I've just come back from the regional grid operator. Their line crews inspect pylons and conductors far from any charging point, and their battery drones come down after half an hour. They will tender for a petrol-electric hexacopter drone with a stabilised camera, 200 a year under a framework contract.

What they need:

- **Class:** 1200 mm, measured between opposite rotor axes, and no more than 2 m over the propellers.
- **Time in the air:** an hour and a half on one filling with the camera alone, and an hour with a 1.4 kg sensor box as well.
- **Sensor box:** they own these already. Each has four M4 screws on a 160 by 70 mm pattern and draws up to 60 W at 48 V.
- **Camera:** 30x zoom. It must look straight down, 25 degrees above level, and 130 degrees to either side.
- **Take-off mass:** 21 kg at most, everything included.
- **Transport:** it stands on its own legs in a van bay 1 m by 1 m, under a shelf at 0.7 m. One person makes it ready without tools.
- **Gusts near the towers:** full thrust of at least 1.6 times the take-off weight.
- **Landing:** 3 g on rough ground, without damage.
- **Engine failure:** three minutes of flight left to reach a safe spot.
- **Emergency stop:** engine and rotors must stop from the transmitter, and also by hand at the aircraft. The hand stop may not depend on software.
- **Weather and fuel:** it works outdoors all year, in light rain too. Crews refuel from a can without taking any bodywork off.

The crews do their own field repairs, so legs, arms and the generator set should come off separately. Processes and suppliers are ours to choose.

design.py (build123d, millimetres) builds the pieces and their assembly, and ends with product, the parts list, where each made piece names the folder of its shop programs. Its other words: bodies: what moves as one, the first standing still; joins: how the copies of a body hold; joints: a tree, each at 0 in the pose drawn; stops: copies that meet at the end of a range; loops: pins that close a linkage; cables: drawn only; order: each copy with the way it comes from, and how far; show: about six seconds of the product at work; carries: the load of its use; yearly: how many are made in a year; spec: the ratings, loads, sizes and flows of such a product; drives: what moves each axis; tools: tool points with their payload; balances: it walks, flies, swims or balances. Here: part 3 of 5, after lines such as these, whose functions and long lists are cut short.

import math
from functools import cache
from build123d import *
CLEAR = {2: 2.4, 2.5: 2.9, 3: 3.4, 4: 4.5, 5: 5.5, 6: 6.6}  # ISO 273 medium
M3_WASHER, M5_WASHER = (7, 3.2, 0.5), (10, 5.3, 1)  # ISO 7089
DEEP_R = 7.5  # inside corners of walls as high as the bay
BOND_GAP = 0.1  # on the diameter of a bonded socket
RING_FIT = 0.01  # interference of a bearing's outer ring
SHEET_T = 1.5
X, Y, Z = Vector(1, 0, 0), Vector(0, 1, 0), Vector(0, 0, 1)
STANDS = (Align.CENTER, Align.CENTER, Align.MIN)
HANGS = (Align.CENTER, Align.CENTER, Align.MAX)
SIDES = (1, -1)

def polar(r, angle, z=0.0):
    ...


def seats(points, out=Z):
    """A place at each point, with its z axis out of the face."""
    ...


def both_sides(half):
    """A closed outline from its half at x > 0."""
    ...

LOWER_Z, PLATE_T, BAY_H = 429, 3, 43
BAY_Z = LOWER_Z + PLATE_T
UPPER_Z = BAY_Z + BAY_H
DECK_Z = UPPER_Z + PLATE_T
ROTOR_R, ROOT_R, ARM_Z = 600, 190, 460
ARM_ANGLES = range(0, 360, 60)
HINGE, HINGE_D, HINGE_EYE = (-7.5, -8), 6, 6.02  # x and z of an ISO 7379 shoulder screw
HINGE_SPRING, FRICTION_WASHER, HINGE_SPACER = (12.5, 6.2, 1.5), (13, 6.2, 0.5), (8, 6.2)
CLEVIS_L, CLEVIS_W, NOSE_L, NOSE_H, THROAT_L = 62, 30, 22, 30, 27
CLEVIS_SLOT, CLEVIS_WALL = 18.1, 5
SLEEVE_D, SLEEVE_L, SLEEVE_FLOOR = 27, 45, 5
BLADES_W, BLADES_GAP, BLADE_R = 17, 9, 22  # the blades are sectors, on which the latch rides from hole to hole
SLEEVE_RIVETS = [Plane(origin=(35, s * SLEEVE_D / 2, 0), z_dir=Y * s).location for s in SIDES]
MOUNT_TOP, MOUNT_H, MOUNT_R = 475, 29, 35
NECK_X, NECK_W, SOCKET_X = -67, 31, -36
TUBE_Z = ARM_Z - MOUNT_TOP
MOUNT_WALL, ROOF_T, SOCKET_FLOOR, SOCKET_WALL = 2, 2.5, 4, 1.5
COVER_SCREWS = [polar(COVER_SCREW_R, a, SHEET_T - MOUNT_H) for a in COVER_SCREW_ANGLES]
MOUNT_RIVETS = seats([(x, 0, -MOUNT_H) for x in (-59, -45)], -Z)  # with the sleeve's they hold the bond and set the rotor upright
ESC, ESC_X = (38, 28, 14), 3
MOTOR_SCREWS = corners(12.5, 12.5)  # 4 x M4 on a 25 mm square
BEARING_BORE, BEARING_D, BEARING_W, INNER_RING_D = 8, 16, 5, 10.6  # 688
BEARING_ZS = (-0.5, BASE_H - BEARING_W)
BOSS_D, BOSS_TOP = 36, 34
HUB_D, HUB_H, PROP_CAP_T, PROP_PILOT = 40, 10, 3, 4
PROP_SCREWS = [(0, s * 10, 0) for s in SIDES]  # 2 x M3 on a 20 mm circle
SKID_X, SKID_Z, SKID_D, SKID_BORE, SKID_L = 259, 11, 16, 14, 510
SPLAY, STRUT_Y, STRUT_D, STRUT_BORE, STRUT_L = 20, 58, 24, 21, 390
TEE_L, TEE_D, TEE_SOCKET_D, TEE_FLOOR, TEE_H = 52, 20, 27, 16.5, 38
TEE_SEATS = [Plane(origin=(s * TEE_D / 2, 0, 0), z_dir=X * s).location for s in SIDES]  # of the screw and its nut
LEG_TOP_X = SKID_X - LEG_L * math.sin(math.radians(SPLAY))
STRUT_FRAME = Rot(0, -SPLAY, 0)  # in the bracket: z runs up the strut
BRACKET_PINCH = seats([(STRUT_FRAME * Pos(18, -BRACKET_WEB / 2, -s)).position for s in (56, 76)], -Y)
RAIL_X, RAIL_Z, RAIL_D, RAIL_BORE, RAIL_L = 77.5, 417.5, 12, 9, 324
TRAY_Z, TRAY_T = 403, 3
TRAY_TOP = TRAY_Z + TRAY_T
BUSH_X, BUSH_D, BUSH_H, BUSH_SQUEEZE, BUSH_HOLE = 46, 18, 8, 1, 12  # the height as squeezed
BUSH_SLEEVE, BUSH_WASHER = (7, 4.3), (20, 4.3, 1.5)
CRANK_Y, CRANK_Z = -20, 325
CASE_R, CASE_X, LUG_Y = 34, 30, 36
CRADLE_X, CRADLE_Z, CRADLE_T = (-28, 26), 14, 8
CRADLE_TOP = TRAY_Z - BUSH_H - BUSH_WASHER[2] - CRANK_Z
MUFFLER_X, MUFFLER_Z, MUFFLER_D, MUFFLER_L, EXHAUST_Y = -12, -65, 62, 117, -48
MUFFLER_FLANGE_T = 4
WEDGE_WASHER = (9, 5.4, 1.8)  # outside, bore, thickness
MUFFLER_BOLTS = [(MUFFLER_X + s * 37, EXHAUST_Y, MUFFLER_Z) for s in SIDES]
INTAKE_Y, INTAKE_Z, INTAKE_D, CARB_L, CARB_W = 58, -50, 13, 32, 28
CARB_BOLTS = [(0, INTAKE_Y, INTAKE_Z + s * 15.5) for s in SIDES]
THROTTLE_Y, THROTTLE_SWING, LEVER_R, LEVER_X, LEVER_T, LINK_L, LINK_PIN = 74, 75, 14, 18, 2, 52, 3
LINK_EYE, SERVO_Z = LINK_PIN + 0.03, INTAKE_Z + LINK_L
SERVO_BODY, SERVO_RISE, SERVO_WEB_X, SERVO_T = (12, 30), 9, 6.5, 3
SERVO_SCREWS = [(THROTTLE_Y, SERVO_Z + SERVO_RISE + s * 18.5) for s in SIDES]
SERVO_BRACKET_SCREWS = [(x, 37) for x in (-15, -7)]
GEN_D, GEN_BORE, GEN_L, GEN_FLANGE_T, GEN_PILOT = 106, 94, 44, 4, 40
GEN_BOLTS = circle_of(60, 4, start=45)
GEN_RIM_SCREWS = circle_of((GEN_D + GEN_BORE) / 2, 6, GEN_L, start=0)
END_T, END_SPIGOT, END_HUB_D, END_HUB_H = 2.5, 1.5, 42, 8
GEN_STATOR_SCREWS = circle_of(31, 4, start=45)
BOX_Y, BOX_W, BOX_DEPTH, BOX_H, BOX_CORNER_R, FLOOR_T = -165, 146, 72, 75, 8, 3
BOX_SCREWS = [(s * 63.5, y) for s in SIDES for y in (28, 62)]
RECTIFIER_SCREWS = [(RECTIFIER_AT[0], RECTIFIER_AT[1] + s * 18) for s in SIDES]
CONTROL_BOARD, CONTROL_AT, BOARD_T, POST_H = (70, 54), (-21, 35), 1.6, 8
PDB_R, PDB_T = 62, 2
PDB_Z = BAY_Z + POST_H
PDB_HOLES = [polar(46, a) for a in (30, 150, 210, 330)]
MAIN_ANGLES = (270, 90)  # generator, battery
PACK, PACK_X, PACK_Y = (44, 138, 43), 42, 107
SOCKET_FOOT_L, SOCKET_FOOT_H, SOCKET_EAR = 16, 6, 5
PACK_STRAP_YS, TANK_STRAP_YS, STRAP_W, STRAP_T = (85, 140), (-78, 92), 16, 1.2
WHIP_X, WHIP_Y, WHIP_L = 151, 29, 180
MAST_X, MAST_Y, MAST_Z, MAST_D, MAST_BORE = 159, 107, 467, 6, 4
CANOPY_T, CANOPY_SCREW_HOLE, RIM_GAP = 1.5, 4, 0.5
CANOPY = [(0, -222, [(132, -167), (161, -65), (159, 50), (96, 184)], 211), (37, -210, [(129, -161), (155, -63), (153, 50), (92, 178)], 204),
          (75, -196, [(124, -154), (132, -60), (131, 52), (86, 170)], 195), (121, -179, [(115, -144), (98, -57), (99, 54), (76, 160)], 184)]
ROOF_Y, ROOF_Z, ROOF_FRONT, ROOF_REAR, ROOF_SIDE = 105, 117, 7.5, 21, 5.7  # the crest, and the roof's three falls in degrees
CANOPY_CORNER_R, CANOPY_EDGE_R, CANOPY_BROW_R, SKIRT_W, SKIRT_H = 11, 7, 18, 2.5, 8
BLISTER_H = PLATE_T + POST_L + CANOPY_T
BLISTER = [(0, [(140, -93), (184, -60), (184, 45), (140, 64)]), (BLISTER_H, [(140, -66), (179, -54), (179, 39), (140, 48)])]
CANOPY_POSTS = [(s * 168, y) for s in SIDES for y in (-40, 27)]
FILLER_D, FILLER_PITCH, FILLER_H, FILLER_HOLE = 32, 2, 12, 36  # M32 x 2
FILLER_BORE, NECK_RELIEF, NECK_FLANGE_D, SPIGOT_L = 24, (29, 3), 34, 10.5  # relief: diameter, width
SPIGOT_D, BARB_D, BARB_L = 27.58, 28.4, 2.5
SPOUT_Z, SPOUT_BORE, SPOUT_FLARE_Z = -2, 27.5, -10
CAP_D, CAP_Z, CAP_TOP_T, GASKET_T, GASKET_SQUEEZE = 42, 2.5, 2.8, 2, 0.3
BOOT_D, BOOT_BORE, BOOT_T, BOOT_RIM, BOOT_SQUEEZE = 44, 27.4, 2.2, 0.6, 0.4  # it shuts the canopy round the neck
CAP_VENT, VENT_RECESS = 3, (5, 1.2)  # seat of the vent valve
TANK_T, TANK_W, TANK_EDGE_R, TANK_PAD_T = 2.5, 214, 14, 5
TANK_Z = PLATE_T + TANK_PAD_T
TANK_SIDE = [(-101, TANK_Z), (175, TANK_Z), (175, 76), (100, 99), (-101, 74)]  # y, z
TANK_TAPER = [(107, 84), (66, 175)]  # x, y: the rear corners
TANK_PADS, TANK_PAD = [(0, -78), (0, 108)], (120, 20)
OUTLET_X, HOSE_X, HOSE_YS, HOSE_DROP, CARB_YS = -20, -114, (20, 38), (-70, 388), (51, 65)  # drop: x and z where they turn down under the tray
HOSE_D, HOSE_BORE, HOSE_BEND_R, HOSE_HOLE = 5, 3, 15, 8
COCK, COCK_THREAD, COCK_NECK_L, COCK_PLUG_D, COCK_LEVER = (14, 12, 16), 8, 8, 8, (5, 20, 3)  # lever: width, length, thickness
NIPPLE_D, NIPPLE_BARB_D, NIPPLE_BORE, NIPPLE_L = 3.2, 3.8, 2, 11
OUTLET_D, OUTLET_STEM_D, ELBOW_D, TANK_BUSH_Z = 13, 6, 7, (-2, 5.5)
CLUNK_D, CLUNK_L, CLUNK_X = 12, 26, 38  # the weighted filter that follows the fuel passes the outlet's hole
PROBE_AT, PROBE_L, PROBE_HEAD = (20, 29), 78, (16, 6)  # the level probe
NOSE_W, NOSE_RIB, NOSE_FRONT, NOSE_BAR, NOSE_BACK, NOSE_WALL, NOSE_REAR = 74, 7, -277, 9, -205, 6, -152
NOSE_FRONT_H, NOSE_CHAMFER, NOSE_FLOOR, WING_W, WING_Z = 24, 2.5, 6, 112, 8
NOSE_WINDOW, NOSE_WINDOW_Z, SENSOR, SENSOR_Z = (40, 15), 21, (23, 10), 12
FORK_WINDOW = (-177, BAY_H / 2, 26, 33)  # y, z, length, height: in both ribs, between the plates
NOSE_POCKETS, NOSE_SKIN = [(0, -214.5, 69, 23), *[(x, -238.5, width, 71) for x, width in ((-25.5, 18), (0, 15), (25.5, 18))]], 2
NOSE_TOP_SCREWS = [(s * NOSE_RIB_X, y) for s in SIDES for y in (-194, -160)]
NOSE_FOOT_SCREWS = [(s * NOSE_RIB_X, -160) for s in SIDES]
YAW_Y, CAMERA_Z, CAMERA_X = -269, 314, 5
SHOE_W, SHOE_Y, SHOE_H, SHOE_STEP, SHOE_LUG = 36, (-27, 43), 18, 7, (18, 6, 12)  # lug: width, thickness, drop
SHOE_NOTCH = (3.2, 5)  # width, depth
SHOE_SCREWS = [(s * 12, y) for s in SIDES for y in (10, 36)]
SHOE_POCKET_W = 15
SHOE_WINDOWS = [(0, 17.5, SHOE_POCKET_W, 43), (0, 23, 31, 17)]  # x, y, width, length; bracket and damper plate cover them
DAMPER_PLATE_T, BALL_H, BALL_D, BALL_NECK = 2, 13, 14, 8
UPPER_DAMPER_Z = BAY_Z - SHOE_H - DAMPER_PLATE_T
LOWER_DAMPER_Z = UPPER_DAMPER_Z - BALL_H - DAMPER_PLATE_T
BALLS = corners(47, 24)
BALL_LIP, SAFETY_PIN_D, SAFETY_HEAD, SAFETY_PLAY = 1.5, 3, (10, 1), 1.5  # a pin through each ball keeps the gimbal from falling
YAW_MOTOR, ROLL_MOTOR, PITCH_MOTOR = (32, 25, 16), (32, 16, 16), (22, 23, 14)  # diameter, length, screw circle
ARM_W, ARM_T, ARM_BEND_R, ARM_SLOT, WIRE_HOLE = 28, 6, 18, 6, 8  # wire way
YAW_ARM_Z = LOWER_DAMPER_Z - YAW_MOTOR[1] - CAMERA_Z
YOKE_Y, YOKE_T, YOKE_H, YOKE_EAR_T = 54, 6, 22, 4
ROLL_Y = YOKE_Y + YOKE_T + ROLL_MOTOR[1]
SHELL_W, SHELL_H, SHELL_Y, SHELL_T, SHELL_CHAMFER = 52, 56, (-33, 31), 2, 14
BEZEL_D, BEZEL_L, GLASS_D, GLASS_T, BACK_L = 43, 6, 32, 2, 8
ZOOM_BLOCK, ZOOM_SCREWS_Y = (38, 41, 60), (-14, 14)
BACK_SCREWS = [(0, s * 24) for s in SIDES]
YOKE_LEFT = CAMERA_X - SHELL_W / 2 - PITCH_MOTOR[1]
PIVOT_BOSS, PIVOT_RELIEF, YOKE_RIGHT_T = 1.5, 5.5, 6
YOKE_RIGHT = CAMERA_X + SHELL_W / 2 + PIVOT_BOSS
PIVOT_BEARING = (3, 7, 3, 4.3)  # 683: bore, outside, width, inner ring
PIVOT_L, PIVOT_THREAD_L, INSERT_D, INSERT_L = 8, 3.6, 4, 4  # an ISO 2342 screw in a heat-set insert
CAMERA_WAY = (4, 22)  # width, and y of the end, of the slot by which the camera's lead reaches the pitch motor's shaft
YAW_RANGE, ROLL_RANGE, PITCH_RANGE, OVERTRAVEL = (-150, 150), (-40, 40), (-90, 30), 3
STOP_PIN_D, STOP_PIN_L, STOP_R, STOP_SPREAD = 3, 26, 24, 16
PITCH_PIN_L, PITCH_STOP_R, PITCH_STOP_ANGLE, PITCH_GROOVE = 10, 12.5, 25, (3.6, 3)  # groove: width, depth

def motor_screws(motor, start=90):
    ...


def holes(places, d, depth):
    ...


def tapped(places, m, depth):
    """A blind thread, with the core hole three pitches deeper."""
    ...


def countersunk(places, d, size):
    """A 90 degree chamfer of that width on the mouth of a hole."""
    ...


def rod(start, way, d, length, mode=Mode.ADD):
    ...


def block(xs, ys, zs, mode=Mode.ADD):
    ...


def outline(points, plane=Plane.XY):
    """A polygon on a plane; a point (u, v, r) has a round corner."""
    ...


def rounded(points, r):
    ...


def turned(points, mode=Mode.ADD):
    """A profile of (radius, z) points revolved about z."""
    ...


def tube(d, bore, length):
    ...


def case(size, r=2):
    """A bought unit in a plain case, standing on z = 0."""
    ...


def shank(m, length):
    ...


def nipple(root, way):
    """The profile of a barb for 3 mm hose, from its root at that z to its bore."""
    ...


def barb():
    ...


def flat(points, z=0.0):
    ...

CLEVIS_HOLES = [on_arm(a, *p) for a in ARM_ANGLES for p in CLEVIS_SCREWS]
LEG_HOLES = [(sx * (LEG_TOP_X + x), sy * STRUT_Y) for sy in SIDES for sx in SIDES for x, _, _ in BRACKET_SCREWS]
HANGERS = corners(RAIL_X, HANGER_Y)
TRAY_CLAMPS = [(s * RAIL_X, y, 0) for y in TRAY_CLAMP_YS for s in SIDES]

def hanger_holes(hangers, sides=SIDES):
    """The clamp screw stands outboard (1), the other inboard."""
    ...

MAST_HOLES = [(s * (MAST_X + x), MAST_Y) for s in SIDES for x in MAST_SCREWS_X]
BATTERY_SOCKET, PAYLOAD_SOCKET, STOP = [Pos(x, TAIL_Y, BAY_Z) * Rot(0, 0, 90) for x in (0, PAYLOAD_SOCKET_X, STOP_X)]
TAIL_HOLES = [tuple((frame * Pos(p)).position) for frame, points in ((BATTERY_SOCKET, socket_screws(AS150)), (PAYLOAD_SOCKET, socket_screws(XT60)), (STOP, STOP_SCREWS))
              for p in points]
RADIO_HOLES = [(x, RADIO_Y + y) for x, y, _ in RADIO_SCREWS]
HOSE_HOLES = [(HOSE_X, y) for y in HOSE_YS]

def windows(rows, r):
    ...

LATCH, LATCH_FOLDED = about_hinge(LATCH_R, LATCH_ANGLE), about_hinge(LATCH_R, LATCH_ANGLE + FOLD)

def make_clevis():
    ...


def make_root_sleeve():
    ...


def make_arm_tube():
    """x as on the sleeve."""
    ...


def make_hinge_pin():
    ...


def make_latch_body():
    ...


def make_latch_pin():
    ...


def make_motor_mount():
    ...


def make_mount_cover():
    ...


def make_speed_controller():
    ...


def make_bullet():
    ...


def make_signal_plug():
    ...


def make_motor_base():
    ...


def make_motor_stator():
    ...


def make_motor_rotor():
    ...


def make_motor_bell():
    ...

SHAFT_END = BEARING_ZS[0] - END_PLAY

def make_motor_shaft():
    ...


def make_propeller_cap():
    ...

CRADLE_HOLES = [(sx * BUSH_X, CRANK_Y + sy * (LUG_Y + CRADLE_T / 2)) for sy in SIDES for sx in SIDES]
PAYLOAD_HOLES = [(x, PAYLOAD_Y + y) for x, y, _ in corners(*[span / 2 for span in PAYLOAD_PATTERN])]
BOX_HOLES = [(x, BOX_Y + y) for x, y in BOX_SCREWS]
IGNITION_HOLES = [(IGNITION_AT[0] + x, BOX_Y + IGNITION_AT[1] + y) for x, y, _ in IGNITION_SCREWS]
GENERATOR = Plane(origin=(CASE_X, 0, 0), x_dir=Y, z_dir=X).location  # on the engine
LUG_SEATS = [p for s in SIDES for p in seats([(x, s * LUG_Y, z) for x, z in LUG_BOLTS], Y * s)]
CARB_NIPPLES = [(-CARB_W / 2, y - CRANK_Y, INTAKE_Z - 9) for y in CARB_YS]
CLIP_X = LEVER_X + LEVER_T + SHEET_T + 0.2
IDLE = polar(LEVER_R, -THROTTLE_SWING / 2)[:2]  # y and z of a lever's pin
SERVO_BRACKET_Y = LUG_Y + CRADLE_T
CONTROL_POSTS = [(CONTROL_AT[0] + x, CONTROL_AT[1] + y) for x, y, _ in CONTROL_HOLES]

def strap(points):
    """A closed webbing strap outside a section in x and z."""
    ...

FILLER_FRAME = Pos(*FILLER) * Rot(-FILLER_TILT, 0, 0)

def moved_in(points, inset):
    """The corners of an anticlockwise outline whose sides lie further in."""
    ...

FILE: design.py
def canopy_section(z, nose, side, tail, inset, round_corners=(-1,)):
    """Half the outline at one height, moved in by inset."""
    (_, nose), *side, (_, tail) = moved_in(both_sides([(0, nose), *side, (0, tail)]), inset)[:len(side) + 2]
    with BuildSketch(Plane.XY.offset(z)) as sketch:
        with BuildLine():
            Spline(*side)
            Polyline(side[-1], (0, tail), (0, nose), side[0])
        make_face()
        fillet([sketch.vertices().sort_by_distance((*p, 0))[0] for p in (side[k] for k in round_corners)], CANOPY_CORNER_R - inset)
    return sketch.sketch


def between(lower, upper, z):
    """The points at a height on the straight lines through two sections."""
    (z0, a), (z1, b) = lower, upper
    return [tuple(p + (q - p) * (z - z0) / (z1 - z0) for p, q in zip(u, v)) for u, v in zip(a, b)]


@cache
def canopy_form(inset=0.0, drop=0.0):
    """The canopy as a solid, inside a wall of inset; drop carries it on below the rim."""
    rise = lambda degrees, run: run * math.tan(math.radians(degrees))
    crest = ROOF_Z - 1.03 * inset
    with BuildPart() as half:
        loft([canopy_section(*row, 1.06 * inset) for row in CANOPY])
        roof = outline([(-260, crest - rise(ROOF_FRONT, ROOF_Y + 260)), (ROOF_Y, crest, 90), (260, crest - rise(ROOF_REAR, 260 - ROOF_Y)), (260, 200),
                        (-260, 200)], Plane.YZ)
        extrude(roof, 200, dir=(1, 0, -rise(ROOF_SIDE, 1)), both=True, mode=Mode.SUBTRACT)
        brow = min((e for e in half.edges() if e.center().X > 1 and e.center().Z > 55), key=lambda e: e.center().Y)
        fillet(brow, CANOPY_BROW_R - inset)
        top = [f for f in half.faces() if f.normal_at().Z > 0.9 or f.normal_at().Y < -0.3]
        eaves = [e for f in top for e in f.edges() if min(e.center().X, e.center().Z) > 1 and sum(e in g.edges() for g in top) == 1]
        fillet(eaves, CANOPY_EDGE_R - inset)
        # a flared skirt stiffens the rim
        _, nose, side, tail = CANOPY[0]
        flare = (SKIRT_W + 3.5) / SKIRT_H
        loft([canopy_section(z, nose, side, tail, 1.15 * inset - SKIRT_W + flare * z, (0, -1)) for z in (-drop, SKIRT_H + 2)])
        with BuildPart() as blister:
            sections = [(z, between(*BLISTER, z)) for z in (-drop, BLISTER_H - inset)]
            loft([outline([(x, y, *([8 - inset] if x > 150 else [])) for x, y in moved_in(points, inset)], Plane.XY.offset(z)) for z, points in sections])
            fillet([e for e in blister.edges().group_by(Axis.Z)[-1] if e.center().X > 145], 4 - inset)
    with BuildPart() as whole:
        add(half.part)
        mirror(about=Plane.YZ)
    return whole.part


def make_canopy():
    with BuildPart() as part:
        add(canopy_form())
        add(canopy_form(CANOPY_T, 2), mode=Mode.SUBTRACT)
        split(bisect_by=Plane.XY.offset(RIM_GAP))
        holes([FILLER_FRAME * Pos(0, 0, 8)], FILLER_HOLE, 16)
        holes(seats(flat(CANOPY_POSTS, BLISTER_H)), CANOPY_SCREW_HOLE, CANOPY_T + 1)
    return part.part


@cache
def tank_form(inset=0.0):
    """The tank as a solid, inside a wall of inset."""
    (x0, y0), (x1, y1) = TANK_TAPER
    with BuildPart() as part:
        extrude(outline(TANK_SIDE, Plane.YZ), TANK_W / 2, both=True)
        for s in SIDES:
            extrude(outline([(s * x0, y0), (s * x1, y1), (s * x0, y1)]), ROOF_Z, mode=Mode.SUBTRACT)
        if inset:
            offset(amount=-inset, kind=Kind.INTERSECTION)
        fillet(part.edges(), TANK_EDGE_R - inset)
        # the spout flares into the roof
        with Locations(FILLER_FRAME * Pos(0, 0, SPOUT_Z - inset)):
            Cylinder(FILLER_D / 2 - inset, 28, align=HANGS)
        with Locations(FILLER_FRAME * Pos(0, 0, SPOUT_FLARE_Z - 0.4 * inset)):
            Cone(FILLER_D / 2 + 5.5 - inset, FILLER_D / 2 - inset, 10, align=HANGS)
    return part.part


def tank_roof(y):
    (y0, z0), (y1, z1) = TANK_SIDE[4], TANK_SIDE[3]
    return z0 + (z1 - z0) * (min(y, y1) - y0) / (y1 - y0)


def roof_port(x, y):
    """z runs into the tank, x toward the hoses."""
    return Plane(origin=(x, y, tank_roof(y)), x_dir=-X, z_dir=(0, tank_roof(1) - tank_roof(0), -1)).location


OUTLETS, PROBE = [roof_port(OUTLET_X, y) for y in HOSE_YS], roof_port(*PROBE_AT)
TANK_HOLES = [p * Rot(180, 0, 0) for p in (*OUTLETS, PROBE)]


def make_fuel_tank():
    with BuildPart() as part:
        add(tank_form())
        add(tank_form(TANK_T), mode=Mode.SUBTRACT)
        holes([FILLER_FRAME * Pos(0, 0, SPOUT_Z)], SPOUT_BORE, SPIGOT_L)
        holes(TANK_HOLES, OUTLET_D, TANK_T + 1)
    return part.part


def make_filler_neck():
    r, bore, flange, spigot, end = FILLER_D / 2, FILLER_BORE / 2, NECK_FLANGE_D / 2, SPIGOT_D / 2, SPOUT_Z - SPIGOT_L
    root, width = NECK_RELIEF
    with BuildPart() as part:
        turned([(bore, end - BARB_L), (spigot - 0.6, end - BARB_L), (BARB_D / 2, end - 0.5), (BARB_D / 2, end), (spigot, end), (spigot, SPOUT_Z), (flange, SPOUT_Z),
                (flange, 0), (root / 2, 0), (root / 2, width), (r, width), (r, FILLER_H - 1), (r - 1, FILLER_H), (bore, FILLER_H)])
    return part.part


def make_filler_boot():
    """It grips the neck under the thread, and its skirt follows the canopy's roof."""
    r, bore, skirt = BOOT_D / 2, BOOT_BORE / 2, FILLER_HOLE / 2 + 0.5
    side, rear = [math.tan(math.radians(fall)) for fall in (ROOF_SIDE, ROOF_REAR)]
    crest = ROOF_Z - BOOT_SQUEEZE
    roof = outline(both_sides([(0, crest), (BOOT_D, crest - side * BOOT_D), (BOOT_D, crest - 20)]), Plane.XZ.offset(-ROOF_Y))
    with BuildPart() as canopy:
        extrude(roof, 100, dir=(0, 1, -rear))
    with BuildPart() as part:
        turned([(bore, 0), (skirt - 0.5, 0), (skirt, -6), (r - 0.3, -6), (r, BOOT_RIM), (r - 2, BOOT_T), (bore, BOOT_T)])
        add(FILLER_FRAME.inverse() * canopy.part, mode=Mode.SUBTRACT)
    return part.part


CAP_ROOF = FILLER_H + GASKET_T - GASKET_SQUEEZE
CAP_TOP = CAP_ROOF + CAP_TOP_T
CAP_RELIEF = (33, 4)  # diameter and width of the thread's relief, which holds the gasket


def make_filler_cap():
    r, bore, (relief, width) = CAP_D / 2, FILLER_D / 2, CAP_RELIEF
    with BuildPart() as part:
        turned([(CAP_VENT / 2, CAP_ROOF), (relief / 2, CAP_ROOF), (relief / 2, CAP_ROOF - width), (bore, CAP_ROOF - width), (bore, CAP_Z), (r, CAP_Z), (r, CAP_TOP, 1.5),
                (CAP_VENT / 2, CAP_TOP)])
        holes(seats([(0, 0, CAP_TOP)]), *VENT_RECESS)
    return part.part


def make_vent_valve():
    """Its umbrella lies under the cap's roof, at z = 0, and its bead in the recess."""
    stem, bead = CAP_VENT / 2 + 0.15, CAP_TOP_T - VENT_RECESS[1]
    with BuildPart() as part:
        turned([(0, -4), (1.2, -4), (2, -1.4), (5, -0.5), (5, 0), (stem, 0), (stem, bead), (stem + 0.45, bead), (stem - 0.3, CAP_TOP_T), (0.5, CAP_TOP_T), (0.5, -1), (0, -1)])
    return part.part


def make_cap_gasket():
    return tube(FILLER_D + 0.6, FILLER_BORE, GASKET_T)


def make_tank_pad():
    return case((*TANK_PAD, TANK_PAD_T), 5)


def make_tank_bush():
    """z runs into the tank. The stem squeezes its wall by a sixth."""
    r, bore, (low, high) = OUTLET_D / 2 + 0.3, OUTLET_STEM_D / 2 - 0.4, TANK_BUSH_Z
    with BuildPart() as part:
        turned([(bore, low), (r + 1.3, low), (r + 1.3, 0), (r, 0), (r, TANK_T + 0.3), (r + 0.5, TANK_T + 0.8), (r - 0.8, high), (bore, high)])
    return part.part


OUTLET_TOP = TANK_BUSH_Z[1] + 2
ELBOW = Plane(origin=(ELBOW_D / 2, 0, TANK_BUSH_Z[0] - ELBOW_D / 2), x_dir=Z, z_dir=X).location  # the root of the outer barb


def tank_stem():
    """The profile of what goes through a bush, with its bead."""
    r, (low, high) = OUTLET_STEM_D / 2, TANK_BUSH_Z
    return [(r, low), (r, high), (r + 0.5, high), (r - 0.5, OUTLET_TOP)]


def make_tank_outlet():
    half, low = ELBOW_D / 2, TANK_BUSH_Z[0]
    with BuildPart() as part:
        turned([(NIPPLE_BORE / 2, low), *tank_stem(), *nipple(OUTLET_TOP, 1)])
        block((-half, half), (-half - 1, half + 1), (low - ELBOW_D, low))
        add(ELBOW * barb())
        rod((0, 0, low), -Z, NIPPLE_BORE + 1, half + 1.5, Mode.SUBTRACT)
        holes([ELBOW], NIPPLE_BORE, half)
    return part.part


def make_level_probe():
    (d, height), low, r = PROBE_HEAD, TANK_BUSH_Z[0], OUTLET_STEM_D / 2 - 0.5
    with BuildPart() as part:
        turned([(0, low - height), (d / 2, low - height, 1), (d / 2, low), *tank_stem(), (r, PROBE_L), (r - 0.5, PROBE_L), (r - 0.5, OUTLET_TOP), (0, OUTLET_TOP)])
    return part.part


COCK_FRAME = Pos(*HOSE_HOLES[0], LOWER_Z)

COCK_AXIS = Pos(0, 0, -COCK[2] / 2)
COCK_BARBS = [*seats([(0, 0, COCK_NECK_L)]), *seats([(0, 0, -COCK[2])], -Z)]


def make_fuel_cock():
    """It hangs by its neck under the plate, at z = 0; two pegs stop the lever."""
    (length, _, height), (width, _, thick) = COCK, COCK_LEVER
    with BuildPart() as part:
        Box(*COCK, align=HANGS)
        rod((0, 0, 0), Z, COCK_THREAD, COCK_NECK_L)
        with Locations(*COCK_BARBS):
            add(barb())
        for y, z in ((width / 2 + 1, -6), (-5, width / 2 + 1)):
            rod((-length / 2, y, z - height / 2), -X, 2, thick)
        holes(COCK_BARBS[:1], NIPPLE_BORE, COCK_NECK_L + height)
        rod((length / 2, 0, -height / 2), -X, COCK_PLUG_D + 0.04, length, Mode.SUBTRACT)
    return part.part


def make_cock_plug():
    """Open, with its lever along the hose."""
    face, (width, length, thick) = COCK[0] / 2 + 0.05, COCK_LEVER
    with BuildPart() as part:
        rod((face, 0, 0), -X, COCK_PLUG_D, 2 * face)
        rod((face, 0, 0), X, COCK_PLUG_D + 2, 1)
        rod((-face, 0, 0), -X, COCK_PLUG_D + 1, thick)
        block((-face - thick, -face), (-width / 2, width / 2), (-length, 0))
        Cylinder(NIPPLE_BORE / 2, 2 * COCK_PLUG_D, mode=Mode.SUBTRACT)
    return part.part


def hose(*points):
    with BuildPart() as part:
        with BuildLine() as route:
            FilletPolyline(*points, radius=HOSE_BEND_R)
        path = route.wire()
        with BuildSketch(Plane(origin=path @ 0, z_dir=path % 0)):
            Circle(HOSE_D / 2)
            Circle(HOSE_BORE / 2, mode=Mode.SUBTRACT)
        sweep(path=path)
    return part.part


def over_tank(k):
    """A hose's way from its outlet over the tank's shoulder, in the aircraft's frame."""
    root, y = (Pos(0, 0, UPPER_Z) * OUTLETS[k] * ELBOW).position, HOSE_YS[k]
    return [root, root - X * 2 * NIPPLE_L, (HOSE_X, y, UPPER_Z + tank_roof(y) + 1.7)]


def under_tray(k):
    """And on from under the lower plate to the carburettor."""
    (x, z), nipple_at = HOSE_DROP, Vector(CARB_NIPPLES[k]) + (0, CRANK_Y, CRANK_Z)
    return [(HOSE_X, HOSE_YS[k], z - 4), (x, CARB_YS[k], z), (x, CARB_YS[k], nipple_at.Z), nipple_at]


def make_feed_hose():
    return hose(*over_tank(0), (COCK_FRAME * COCK_BARBS[0]).position)


def make_fuel_hose():
    return hose((COCK_FRAME * COCK_BARBS[1]).position, *under_tray(0))


def make_return_hose():
    return hose(*over_tank(1), *under_tray(1))


def make_fuel_pick_up():
    """In the feed outlet's frame."""
    floor = tank_roof(HOSE_YS[0]) - TANK_Z - TANK_T - CLUNK_D / 2
    with BuildPart() as part:
        add(hose((0, 0, OUTLET_TOP), (0, 0, floor), (CLUNK_X, 0, floor)))
        rod((CLUNK_X, 0, floor), X, CLUNK_D, CLUNK_L)
        rod((CLUNK_X, 0, floor), X, HOSE_BORE, CLUNK_L, Mode.SUBTRACT)
    return part.part


def make_tank_strap(y):
    top = tank_roof(y + STRAP_W / 2)
    return strap([(-TANK_W / 2, 0, 0.5), (TANK_W / 2, 0, 0.5), (TANK_W / 2, top, TANK_EDGE_R - 0.5), (-TANK_W / 2, top, TANK_EDGE_R - 0.5)])


# ================================================================ nose bracket and gimbal
NOSE_SLOPE = math.degrees(math.atan2(BAY_H - NOSE_FRONT_H, NOSE_BACK - 12 - NOSE_FRONT - NOSE_CHAMFER))


def make_nose_bracket():
    half, inner, wing, wall = NOSE_W / 2, NOSE_W / 2 - NOSE_RIB, WING_W / 2, NOSE_BACK + NOSE_WALL
    plan = [(half, NOSE_FRONT, 2), (half, NOSE_BACK, DEEP_R), (wing, NOSE_BACK), (wing, wall), (half, wall, DEEP_R), (half, NOSE_REAR), (inner, NOSE_REAR),
            (inner, wall, DEEP_R)]
    with BuildPart() as part:
        extrude(outline([*plan, *[(-p[0], *p[1:]) for p in reversed(plan)]]), BAY_H)
        length = NOSE_BACK - NOSE_FRONT - NOSE_BAR
        extrude(Plane.XY.offset(NOSE_FLOOR) * windows([(0, NOSE_BACK - length / 2, 2 * inner, length)], 5.5), BAY_H, mode=Mode.SUBTRACT)
        slope = [(NOSE_FRONT, NOSE_FRONT_H - NOSE_CHAMFER), (NOSE_FRONT + NOSE_CHAMFER, NOSE_FRONT_H), (NOSE_BACK - 12, BAY_H), (NOSE_FRONT, BAY_H)]
        extrude(outline(slope, Plane.YZ), wing, both=True, mode=Mode.SUBTRACT)
        for s in SIDES:
            block((s * half, s * wing), (NOSE_FRONT, NOSE_REAR), (0, WING_Z), Mode.SUBTRACT)
        extrude(Plane.XZ.offset(-wall) * windows([(0, NOSE_WINDOW_Z, *NOSE_WINDOW)], 7.2), NOSE_WALL, mode=Mode.SUBTRACT)
        with BuildSketch(Plane.XZ.offset(-NOSE_FRONT)):
            with Locations((0, SENSOR_Z)):
                SlotOverall(*SENSOR)
        extrude(amount=-NOSE_BAR, mode=Mode.SUBTRACT)
        extrude(Plane.YZ * windows([FORK_WINDOW], 5.5), half, both=True, mode=Mode.SUBTRACT)
        extrude(windows(NOSE_POCKETS, 5.5), NOSE_FLOOR - NOSE_SKIN, dir=Z, mode=Mode.SUBTRACT)
        tapped(seats(flat(NOSE_TOP_SCREWS, BAY_H)), 3, 8)
        tapped(seats(flat(NOSE_FOOT_SCREWS), -Z), 3, 8)
        holes(seats([(x, YAW_Y + y, 0) for x, y in SHOE_SCREWS], -Z), 3, NOSE_FLOOR)
    return part.part


def make_range_sensor():
    """z runs forward from the back of the nose bracket's bar."""
    with BuildPart() as part:
        with BuildSketch():
            SlotOverall(SENSOR[0] - BOND_GAP, SENSOR[1] - BOND_GAP)
        extrude(amount=NOSE_BAR - 1)
        with BuildSketch():
            Rectangle(SENSOR[0] + 4, SENSOR[1])
        extrude(amount=-8)
        holes(seats([(s * 6, 0, NOSE_BAR - 1) for s in SIDES]), 7, 1)
    return part.part


def make_gimbal_shoe():
    """z = 0 is its underside."""
    (front, rear), (width, thick, drop), half = SHOE_Y, SHOE_LUG, SHOE_W / 2
    with BuildPart() as part:
        extrude(outline(rounded([(-half, front), (half, front), (half, rear), (-half, rear)], 2)), SHOE_H)
        block((-half, half), (front, NOSE_FRONT - YAW_Y), (SHOE_H - SHOE_STEP, SHOE_H), Mode.SUBTRACT)
        block((-width / 2, width / 2), (front - thick, front), (-drop, 0))
        root = [(half - 2.5, front + 1), (half - 2.5, front), (width / 2, front, 5.5), (width / 2, front - thick)]
        extrude(outline([*root, *[(-p[0], *p[1:]) for p in reversed(root)]]), 4)
        block((-SHOE_NOTCH[0] / 2, SHOE_NOTCH[0] / 2), (front - thick, front), (-drop, SHOE_NOTCH[1] - drop), Mode.SUBTRACT)
        extrude(windows([(0, (front + rear) / 2, SHOE_POCKET_W, rear - front - 8)], 5.5), SHOE_H - SHOE_STEP - 2, mode=Mode.SUBTRACT)
        extrude(windows(SHOE_WINDOWS, 5.5), SHOE_H, dir=Z, mode=Mode.SUBTRACT)
        holes(seats(flat(SHOE_SCREWS, SHOE_H)), CLEAR[3], SHOE_H)
    return part.part


def damper_plate(half, *drilled):
    with BuildPart() as part:
        extrude(outline([*half, *[(-p[0], *p[1:]) for p in reversed(half) if p[0]]]), DAMPER_PLATE_T)
        for points, d in ((BALLS, BALL_NECK), *drilled):
            holes(seats(flat(points, DAMPER_PLATE_T)), d, DAMPER_PLATE_T)
    return part.part


def make_upper_damper_plate():
    return damper_plate([(26, SHOE_Y[0] + 0.5, 10), (55, -34, 7), (55, -14, 4), (36, 0, 8), (55, 14, 4), (55, 32, 7), (20, SHOE_Y[1], 4)], (SHOE_SCREWS, CLEAR[3]))


def make_lower_damper_plate():
    half = [(0, -39, 150), (55, -31, 7), (55, -14, 4), (36, 0, 8), (55, 14, 4), (55, 32, 7), (20, SHOE_Y[1], 4)]
    return damper_plate(half, (motor_screws(YAW_MOTOR, -90), CLEAR[2.5]), ([(0, 0)], WIRE_HOLE + 2), ([(0, -STOP_R)], CLEAR[3]))


def make_damper_ball():
    """z = 0 is the top of the lower plate."""
    t, neck = DAMPER_PLATE_T, BALL_NECK / 2
    lower = [(2.5, -t - BALL_LIP), (neck + 0.3, -t - BALL_LIP), (neck + 1, -t), (neck, -t), (neck, 0), (neck + 1.2, 0)]
    with BuildPart() as part:
        turned([*lower, (BALL_D / 2 + 0.3, BALL_H / 2, 6), *[(r, BALL_H - z) for r, z in reversed(lower)]])
    return part.part


SAFETY_TOP = BALL_H + DAMPER_PLATE_T + BALL_LIP
SAFETY_WASHER_Z = -DAMPER_PLATE_T - BALL_LIP - SAFETY_PLAY - SAFETY_HEAD[1]


def make_safety_pin():
    """In the ball's frame; its washer snaps into the groove."""
    r, (head, t), low = SAFETY_PIN_D / 2, SAFETY_HEAD, SAFETY_WASHER_Z
    with BuildPart() as part:
        turned([(0, low - 2), (r - 0.7, low - 2), (r, low), (r - 0.3, low), (r - 0.3, low + t), (r, low + t), (r, SAFETY_TOP), (head / 2, SAFETY_TOP),
                (head / 2, SAFETY_TOP + t), (0, SAFETY_TOP + t)])
    return part.part


def motor_thread(motor):
    return 2.5 if motor[0] > 25 else 2


@cache
def make_gimbal_stator(motor):
    """z runs from its mounting face toward the rotor."""
    d, length, _ = motor
    bore = d / 8 + 0.53
    with BuildPart() as part:
        turned([(bore + 1, 0), (d / 2, 0), (d / 2, 5), (d / 2 - 2.5, 5), (d / 2 - 2.5, length - 5.2), (bore, length - 5.2), (bore, 2), (bore + 1, 2)])
        holes(seats(motor_screws(motor), -Z), motor_thread(motor), 4.5)
    return part.part


@cache
def make_gimbal_rotor(motor):
    d, length, _ = motor
    shaft = d / 8 + 0.5
    with BuildPart() as part:
        turned([(shaft - 1.2, 0.5), (shaft + 0.8, 0.5), (shaft + 0.8, 1.9), (shaft, 1.9), (shaft, length - 5), (d / 2 - 2.2, length - 5), (d / 2 - 2.2, 5.4),
                (d / 2, 5.4), (d / 2, length - 0.6), (d / 2 - 0.6, length), (shaft - 1.2, length)])
        holes(seats(flat(motor_screws(motor), length)), motor_thread(motor), 4.5)
    return part.part


# the three motors in the gimbal's frame, whose origin is where the axes cross
YAW_FRAME = Plane(origin=(0, 0, LOWER_DAMPER_Z - CAMERA_Z), x_dir=X, z_dir=-Z).location
ROLL_FRAME = Plane(origin=(0, ROLL_Y, 0), x_dir=-X, z_dir=-Y).location
PITCH_FRAME = Plane(origin=(YOKE_LEFT, 0, 0), x_dir=Z, z_dir=X).location


def stator_seats(frame, motor, grip):
    return [frame * p for p in seats(flat(motor_screws(motor), -grip), -Z)]


def rotor_seats(frame, motor, grip):
    return [frame * p for p in seats(flat(motor_screws(motor), motor[1] + grip))]


YAW_ARM_SCREWS = [*rotor_seats(YAW_FRAME, YAW_MOTOR, ARM_T), *stator_seats(ROLL_FRAME, ROLL_MOTOR, ARM_T)]
# two dowels stand up to meet a post under the damper plate, and two reach forward over the yoke's back
STOP_PAIR = [polar(STOP_R, 90 + s * STOP_SPREAD)[:2] for s in SIDES]
STOP_PINS = [*seats(flat(STOP_PAIR, YAW_ARM_Z - ARM_T), -Z), *seats([(x, ROLL_Y + ARM_T, z) for x, z in STOP_PAIR], Y)]
PITCH_PIN = seats([(YOKE_RIGHT + YOKE_RIGHT_T, *polar(PITCH_STOP_R, PITCH_STOP_ANGLE)[:2])], X)
STOP_PIN_HOLE = STOP_PIN_D - 0.02


def make_yaw_arm():
    half, top, rear = ARM_W / 2, YAW_ARM_Z, ROLL_Y + ARM_T
    with BuildPart() as part:
        side = [(0, top), (rear, top, ARM_BEND_R + ARM_T), (rear, 0), (ROLL_Y, 0), (ROLL_Y, top - ARM_T, ARM_BEND_R), (0, top - ARM_T)]
        extrude(outline(side, Plane.YZ), half, both=True)
        rod((0, 0, top), -Z, ARM_W, ARM_T)
        rod((0, ROLL_Y, 0), Y, ARM_W, ARM_T)
        # wire way from shaft to shaft
        block((-ARM_SLOT / 2, ARM_SLOT / 2), (0, rear), (0, top), Mode.SUBTRACT)
        rod((0, 0, top), -Z, WIRE_HOLE, ARM_T, Mode.SUBTRACT)
        rod((0, ROLL_Y, 0), Y, WIRE_HOLE, ARM_T, Mode.SUBTRACT)
        holes(YAW_ARM_SCREWS, CLEAR[2.5], ARM_T)
        holes(STOP_PINS, STOP_PIN_HOLE, ARM_T)
    return part.part


def make_camera_yoke():
    left, right, rear, r = YOKE_LEFT - YOKE_EAR_T, YOKE_RIGHT + YOKE_RIGHT_T, YOKE_Y + YOKE_T, YOKE_H / 2
    plan = [(left, 0), (left, 26, 16), (-24, rear, 16), (right, rear, 14), (right, 0), (YOKE_RIGHT, 0), (YOKE_RIGHT, YOKE_Y, 8), (-21.5, YOKE_Y, 11), (YOKE_LEFT, 24, 11),
            (YOKE_LEFT, 0)]
    with BuildPart() as part:
        extrude(outline(plan), r, both=True)
        rod((YOKE_LEFT, 0, 0), -X, YOKE_H, YOKE_EAR_T)
        rod((YOKE_RIGHT, 0, 0), X, YOKE_H, YOKE_RIGHT_T)
        rod((0, YOKE_Y, 0), Y, WIRE_HOLE, YOKE_T, Mode.SUBTRACT)
        holes(rotor_seats(ROLL_FRAME, ROLL_MOTOR, YOKE_T), CLEAR[2.5], YOKE_T)
        holes(stator_seats(PITCH_FRAME, PITCH_MOTOR, YOKE_EAR_T), CLEAR[2], YOKE_EAR_T)
        mouth = seats([(right, 0, 0)], X)
        holes(mouth, PIVOT_BEARING[1] - RING_FIT, YOKE_RIGHT_T - 1)
        countersunk(mouth, PIVOT_BEARING[1] - RING_FIT, 0.3)
        holes(mouth, PIVOT_RELIEF, YOKE_RIGHT_T)
        holes(PITCH_PIN, STOP_PIN_HOLE, YOKE_RIGHT_T)
        width, end = CAMERA_WAY
        with BuildSketch(Plane.YZ.offset(left)):
            SlotCenterPoint((end / 2, 0), (end, 0), width)
        extrude(amount=YOKE_EAR_T + 2, mode=Mode.SUBTRACT)
    return part.part


def shell_section(y, inset=0.0):
    w, h, c = SHELL_W / 2 - inset, SHELL_H / 2 - inset, SHELL_CHAMFER - 0.6 * inset
    return outline(rounded(both_sides([(w - c, -h), (w, c - h), (w, h - c), (w - c, h)]), 10 - 0.7 * inset), Plane.XZ.offset(-y))


CAMERA = Pos(CAMERA_X, 0, 0)  # in the gimbal's frame
PIVOT_FACE = SHELL_W / 2 + PIVOT_BOSS - 0.5
PIVOT_SEAT = seats([(PIVOT_FACE, 0, 0)], X)
PITCH_SCREWS = [CAMERA.inverse() * p for p in rotor_seats(PITCH_FRAME, PITCH_MOTOR, SHELL_T)]


def make_camera_shell():
    (front, rear), half, lip = SHELL_Y, SHELL_W / 2, SHELL_Y[0] - BEZEL_L
    with BuildPart() as part:
        loft([shell_section(front, 2.5), shell_section(front + 4), shell_section(rear)], ruled=True)
        loft([shell_section(front + SHELL_T, SHELL_T + 1.5), shell_section(front + 5, SHELL_T), shell_section(rear, SHELL_T)], ruled=True, mode=Mode.SUBTRACT)
        rod((0, front, 0), -Y, BEZEL_D, BEZEL_L)
        # the zoom block lies between two ribs
        for s, gap in zip(SIDES, (0.3, 0)):
            block((-4, 4), (front + 1, rear), (s * (ZOOM_BLOCK[1] / 2 + gap), s * (SHELL_H / 2 - SHELL_T / 2)))
        rod((PIVOT_FACE, 0, 0), -X, 2 * INSERT_D + 1, INSERT_L + 1.5)
        # the yoke's dowel runs in a groove, behind which the wall is thicker
        (width, depth), (down, up) = PITCH_GROOVE, [PITCH_STOP_ANGLE + a for a in PITCH_RANGE]
        arc = Edge.make_circle(PITCH_STOP_R, start_angle=down - OVERTRAVEL / 2, end_angle=up + OVERTRAVEL / 2)
        with BuildSketch(Plane.YZ.offset(half - depth - SHELL_T)):
            SlotArc(arc, width + 3)
        extrude(amount=depth + 0.5)
        with BuildSketch(Plane.YZ.offset(half - depth)):
            SlotArc(arc, width)
        extrude(amount=depth, mode=Mode.SUBTRACT)
        mouth = seats([(0, lip, 0)], -Y)
        holes(mouth, GLASS_D + 0.3, GLASS_T + 2)
        countersunk(mouth, GLASS_D + 0.3, 1.8)
        holes(mouth, GLASS_D - 4, BEZEL_L + SHELL_T)
        holes(PIVOT_SEAT, INSERT_D, 2 * INSERT_L)
        holes(seats([(-half, 0, 0)], -X), 6, SHELL_T)
        holes(PITCH_SCREWS, CLEAR[2], SHELL_T)
        holes([p * Pos(0, 0, SHELL_W) for p in PITCH_SCREWS], 4.4, 3 * SHELL_T)  # for the driver
        holes(seats([(0, y, -SHELL_H / 2) for y in ZOOM_SCREWS_Y], -Z), CLEAR[2.5], (SHELL_H - ZOOM_BLOCK[1]) / 2)
        holes(seats([(x, rear, z) for x, z in BACK_SCREWS], Y), 1.7, 7)
    return part.part


def make_pivot_screw():
    """z = 0 is the insert's face; the plain shank carries the bearing."""
    m, tip = PIVOT_BEARING[0], 0.2 - PIVOT_THREAD_L
    with BuildPart() as part:
        turned([*shank(m, -tip), (m / 2, 0.2), (m / 2 - 0.01, 0.2), (m / 2 - 0.01, tip + PIVOT_L), (0, tip + PIVOT_L)])
        block((-m, m), (-0.2, 0.2), (tip + PIVOT_L - 0.9, tip + PIVOT_L), Mode.SUBTRACT)
    return part.part


BACK_SEATS = seats([(x, SHELL_Y[1] + 1.8, z) for x, z in BACK_SCREWS], Y)


def make_camera_back():
    rear = SHELL_Y[1]
    with BuildPart() as part:
        loft([shell_section(rear), shell_section(rear + 3), shell_section(rear + BACK_L, 6)], ruled=True)
        loft([shell_section(rear, 7.5), shell_section(rear + BACK_L - SHELL_T, 8)], mode=Mode.SUBTRACT)
        holes([p * Pos(0, 0, BACK_L) for p in BACK_SEATS], 5, BACK_L)
        holes(BACK_SEATS, 2.6, 1.8)
    return part.part


def make_camera_window():
    with BuildPart() as part:
        Cylinder(GLASS_D / 2, GLASS_T, align=STANDS)
    return part.part


def make_zoom_camera():
    width, height, length = ZOOM_BLOCK
    front = SHELL_Y[0] + SHELL_T
    with BuildPart() as part:
        block((-width / 2, width / 2), (front + 6, front + length), (-height / 2, height / 2))
        chamfer(part.edges().filter_by(Axis.Y), 4.5)
        rod((0, front + 6, 0), -Y, GLASS_D - 5, 9.5)
        for d, depth in ((23, 1), (15, 2.5)):
            holes(seats([(0, front - 3.5, 0)], -Y), d, depth)
        holes(seats([(0, y, -height / 2) for y in ZOOM_SCREWS_Y], -Z), 2.5, 6)
    return part.part


# ================================================================ where each copy stands
ROOTS = [Rot(0, 0, a) * Pos(ROOT_R, 0, ARM_Z) for a in ARM_ANGLES]
ROTORS = [Rot(0, 0, a) * Pos(ROTOR_R, 0, MOUNT_TOP) for a in ARM_ANGLES]
HALF_TURNS = {1: Rot(0, 0, 0), -1: Rot(0, 0, 180)}
LEGS = [(sx, sy) for sx in SIDES for sy in SIDES]
BRACKETS = [Pos(sx * LEG_TOP_X, sy * STRUT_Y, LOWER_Z) * HALF_TURNS[sx] for sx, sy in LEGS]
TEES = [Pos(sx * SKID_X, sy * STRUT_Y, SKID_Z) * HALF_TURNS[sx] * STRUT_FRAME for sx, sy in LEGS]
MASTS = [Pos(s * MAST_X, MAST_Y, 0) for s in SIDES]
ENGINE = Pos(0, CRANK_Y, CRANK_Z)
GEN = ENGINE * GENERATOR
MUFFLER = ENGINE * Plane(origin=(MUFFLER_X, EXHAUST_Y, MUFFLER_Z), x_dir=X, z_dir=-Y).location
LEVERS = [ENGINE * Pos(0, THROTTLE_Y, z) for z in (INTAKE_Z, SERVO_Z)]
BOX_Z = TRAY_Z - BOX_H
BOX = Pos(0, BOX_Y, BOX_Z)
RIM = Pos(0, 0, UPPER_Z)
GIMBAL = Pos(0, YAW_Y, CAMERA_Z)
PORTS = {a: Rot(0, 0, a) * Pos(PDB_R, 0, PDB_Z + PDB_T) for a in (*ARM_ANGLES, *MAIN_ANGLES)}
BEARING_688 = (BEARING_BORE, BEARING_D, BEARING_W, INNER_RING_D)
PACK_Z = TRAY_Z - TANK_PAD_T - PACK[2]
BARBS = [*[RIM * p * ELBOW for p in OUTLETS], *[COCK_FRAME * p for p in COCK_BARBS], *[ENGINE * p for p in seats(CARB_NIPPLES, -X)], RIM * OUTLETS[0] * Pos(0, 0, OUTLET_TOP)]


def on(frames, places):
    return [f * p for f in frames for p in places]


def raised(places, by):
    return [p * Pos(0, 0, by) for p in places]


def level(frames, *zs):
    return on(frames, [Pos(0, 0, z) for z in zs])


def on_hinge(out, *ys):
    return on(ROOTS, seats([(HINGE[0], y, HINGE[1]) for y in ys], out))


def upright(points, z):
    """A hanger at each point, with its clamp screw outboard."""
    return [Pos(x, y, z) * HALF_TURNS[math.copysign(1, x)] for x, y, _ in points]


AT = {
    "Lower plate": [Pos(0, 0, LOWER_Z)],
    "Upper plate": [RIM],
    "Clevis": ROOTS,
    "Clevis lower screw": seats(flat(CLEVIS_HOLES, LOWER_Z), -Z),
    "Clevis upper screw": seats(flat(CLEVIS_HOLES, DECK_Z)),
    "Hinge pin": on_hinge(Y, CLEVIS_W / 2 + HINGE_SPRING[2]),
    "Hinge disc springs": on_hinge(Y, CLEVIS_W / 2),
    "Hinge washer": on_hinge(-Y, -CLEVIS_W / 2),
    "Hinge nut": on_hinge(-Y, -CLEVIS_W / 2 - M5_WASHER[2]),
    "Hinge spacer": on_hinge(Y, -BLADES_GAP / 2),
    "Friction washer": on_hinge(Y, *[s * (BLADES_W + CLEVIS_SLOT) / 4 - FRICTION_WASHER[2] / 2 for s in SIDES]),
    "Latch": on(ROOTS, seats([(LATCH[0], CLEVIS_W / 2, LATCH[1])], Y)),
    "Sleeve grommet": on(ROOTS, seats([(SLEEVE_FLOOR, 0, 0)], X)),
    "Sleeve rivet": on(ROOTS, SLEEVE_RIVETS),
    "Harness grommet": [*on(ROOTS, seats([(-CLEVIS_L, 0, 0)], -X)), *on(ROTORS, seats([(SOCKET_X, 0, TUBE_Z)], -X))],
    "Mount rivet": on(ROTORS, MOUNT_RIVETS),
    "Mount cover": level(ROTORS, -MOUNT_H),
    "Cover screw": on(ROTORS, seats(flat(COVER_SCREWS, -MOUNT_H), -Z)),
    "Speed controller": on(ROTORS, [Pos(ESC_X, 0, SHEET_T - MOUNT_H)]),
    "Motor screw": on(ROTORS, seats(flat(MOTOR_SCREWS, -ROOF_T), -Z)),
    "Motor bearing": level(ROTORS, *BEARING_ZS),
    "Shaft screw": on(ROTORS, seats([(0, 0, SHAFT_END)], -Z)),
    "Propeller": level(ROTORS, BOSS_TOP),
    "Propeller cap": level(ROTORS, BOSS_TOP + HUB_H),
    "Propeller screw": on(ROTORS, seats(flat(PROP_SCREWS, BOSS_TOP + HUB_H + PROP_CAP_T))),
    "Leg block": raised(BRACKETS, PLATE_T),
    "Leg screw": seats(flat(LEG_HOLES, DECK_Z)),
    "Strut pinch screw": on(BRACKETS, BRACKET_PINCH),
    "Strut": raised(TEES, TEE_FLOOR),
    "Tee screw": on(TEES, TEE_SEATS[:1]),
    "Tee nut": on(TEES, TEE_SEATS[1:]),
    "Skid": [Pos(s * SKID_X, 0, SKID_Z) * HALF_TURNS[s] * STRUT_FRAME for s in SIDES],
    "Skid cap": [seats([(sx * SKID_X, sy * SKID_L / 2, SKID_Z)], Y * sy)[0] for sx, sy in LEGS],
    "Rail hanger": [*upright(HANGERS, LOWER_Z), *on(upright(TRAY_CLAMPS, TRAY_TOP), [Rot(180, 0, 0)])],
    **{name: [*seats(flat(hanger_holes(HANGERS, [side]), BAY_Z)), *seats(flat(hanger_holes(TRAY_CLAMPS, [side]), TRAY_Z), -Z)]
       for name, side in zip(("Rail clamp screw", "Hanger screw"), SIDES)},
    "Rail": seats([(s * RAIL_X, -RAIL_L / 2, RAIL_Z) for s in SIDES], Y),
    "Payload nut": seats(flat(PAYLOAD_HOLES, TRAY_TOP)),
    "Payload spacer": seats(flat(PAYLOAD_HOLES, TRAY_Z), -Z),
    "Damper bush": [*seats(flat(CRADLE_HOLES, TRAY_TOP)), *seats(flat(CRADLE_HOLES, TRAY_Z), -Z)],
    "Damper sleeve": seats(flat(CRADLE_HOLES, TRAY_Z - BUSH_H)),
    "Damper washer": [*seats(flat(CRADLE_HOLES, TRAY_TOP + BUSH_H)), *seats(flat(CRADLE_HOLES, CRANK_Z + CRADLE_TOP))],
    "Cradle plate": [ENGINE * Pos(0, s * (LUG_Y + CRADLE_T / 2), 0) for s in SIDES],
    "Cradle screw": seats(flat(CRADLE_HOLES, TRAY_TOP + BUSH_H + BUSH_WASHER[2])),
    "Engine bolt": on([ENGINE], raised(LUG_SEATS, CRADLE_T)),
    "Wedge-lock washer": on([ENGINE], raised(seats(MUFFLER_BOLTS, -Y), MUFFLER_FLANGE_T)),
    "Muffler bolt": on([ENGINE], raised(seats(MUFFLER_BOLTS, -Y), MUFFLER_FLANGE_T + WEDGE_WASHER[2])),
    "Carburettor bolt": on([ENGINE], raised(seats(CARB_BOLTS, Y), CARB_L)),
    "Servo bracket screw": on([ENGINE], seats([(x, SERVO_BRACKET_Y + SERVO_T, z) for x, z in SERVO_BRACKET_SCREWS], Y)),
    "Servo screw": on([ENGINE], seats([(SERVO_WEB_X + SERVO_T + 2, *p) for p in SERVO_SCREWS], X)),
    "Link clip": on(LEVERS, [Plane(origin=(CLIP_X + 0.02, *IDLE), x_dir=-Y, z_dir=X).location]),
    "Generator bolt": on([GEN], seats(flat(GEN_BOLTS, GEN_FLANGE_T))),
    "Stator screw": on([GEN], seats(flat(GEN_STATOR_SCREWS, GEN_L + END_T))),
    "End plate screw": on([GEN], raised(seats(GEN_RIM_SCREWS), END_T)),
    "Clinch nut": on([BOX], [*seats(flat(BOX_SCREWS, SHEET_T)), *seats(flat(BOX_SCREWS, BOX_H - SHEET_T), -Z)]),
    "Box floor screw": on([BOX], seats(flat(BOX_SCREWS, -FLOOR_T), -Z)),
    "Box screw": seats(flat(BOX_HOLES, TRAY_TOP)),
    "Ignition screw": seats(flat(IGNITION_HOLES, TRAY_TOP)),
    "Rectifier screw": on([BOX], seats(flat(RECTIFIER_SCREWS, -FLOOR_T), -Z)),
    "Board post": [*on([BOX], seats(flat(CONTROL_POSTS))), *seats(flat(PDB_HOLES, BAY_Z))],
    "Post screw": [*on([BOX], seats(flat(CONTROL_POSTS, -FLOOR_T), -Z)), *seats(flat(PDB_HOLES, LOWER_Z), -Z)],
    "Board screw": [*on([BOX], seats(flat(CONTROL_POSTS, POST_H + BOARD_T))), *seats(flat(PDB_HOLES, PDB_Z + PDB_T))],
    "Arm port": [PORTS[a] for a in ARM_ANGLES],
    "Main port": [PORTS[a] for a in MAIN_ANGLES],
    "Battery": [Pos(s * PACK_X, PACK_Y, PACK_Z) for s in SIDES],
    "Socket screw": seats(flat(TAIL_HOLES, LOWER_Z), -Z),
    "Radio screw": seats(flat(RADIO_HOLES, DECK_Z)),
    "Tank bush": on([RIM], [*OUTLETS, PROBE]),
    "Hose grommet": [*seats(flat(HOSE_HOLES, DECK_Z)), *seats(flat(HOSE_HOLES[1:], BAY_Z))],
    "Hose clip": raised(BARBS, 6),
    "Whip aerial": [Pos(s * WHIP_X, WHIP_Y, LOWER_Z) for s in SIDES],
    "Mast base": [m * Pos(0, 0, MAST_Z) * HALF_TURNS[s] for m, s in zip(MASTS, SIDES)],
    "Mast screw": seats(flat(MAST_HOLES, DECK_Z)),

    "Canopy post": seats(flat(CANOPY_POSTS, DECK_Z)),
    "Canopy post screw": seats(flat(CANOPY_POSTS, UPPER_Z), -Z),
    "Canopy washer": seats(flat(CANOPY_POSTS, UPPER_Z + BLISTER_H)),
    "Canopy screw": seats(flat(CANOPY_POSTS, UPPER_Z + BLISTER_H + M3_WASHER[2])),
    "Nose screw": [*seats(flat(NOSE_FOOT_SCREWS, LOWER_Z), -Z), *seats(flat(NOSE_TOP_SCREWS, DECK_Z))],
    "Shoe screw": seats([(x, YAW_Y + y, UPPER_DAMPER_Z) for x, y in SHOE_SCREWS], -Z),
    "Damper ball": [Pos(x, YAW_Y + y, LOWER_DAMPER_Z + DAMPER_PLATE_T) for x, y, _ in BALLS],
    "Yaw motor screw": on([GIMBAL], stator_seats(YAW_FRAME, YAW_MOTOR, DAMPER_PLATE_T)),
    "Yaw arm screw": on([GIMBAL], YAW_ARM_SCREWS),
    "Stop pin": on([GIMBAL], STOP_PINS),
    "Stop post": seats([(0, YAW_Y - STOP_R, LOWER_DAMPER_Z)], -Z),
    "Stop post screw": seats([(0, YAW_Y - STOP_R, LOWER_DAMPER_Z + DAMPER_PLATE_T)]),
    "Yoke screw": on([GIMBAL], rotor_seats(ROLL_FRAME, ROLL_MOTOR, YOKE_T)),
    "Pitch motor screw": on([GIMBAL], stator_seats(PITCH_FRAME, PITCH_MOTOR, YOKE_EAR_T)),
    "Shell screw": on([GIMBAL * CAMERA], PITCH_SCREWS),
    "Zoom block screw": on([GIMBAL * CAMERA], seats([(0, y, -SHELL_H / 2) for y in ZOOM_SCREWS_Y], -Z)),
    "Camera back screw": on([GIMBAL * CAMERA], BACK_SEATS),
}
PIVOT = GIMBAL * seats([(YOKE_RIGHT + 1, 0, 0)], X)[0]
FILTER = ENGINE * Plane(origin=(0, INTAKE_Y + CARB_L, INTAKE_Z), x_dir=Z, z_dir=Y).location
BATTERY_PORT = BATTERY_SOCKET * Pos(0, 0, SOCKET_FOOT_H)

if __name__ == "__main__":
    clevis, sleeve, mount, cover = make_clevis(), make_root_sleeve(), make_motor_mount(), make_mount_cover()
    base, stator, ring, bell, shaft, cap = make_motor_base(), make_motor_stator(), make_motor_rotor(), make_motor_bell(), make_motor_shaft(), make_propeller_cap()
    latch_body, latch_pin, arm_tube, esc = make_latch_body(), make_latch_pin(), make_arm_tube(), make_speed_controller()
    hinge_pin, bullet, signal_plug = make_hinge_pin(), make_bullet(), make_signal_plug()
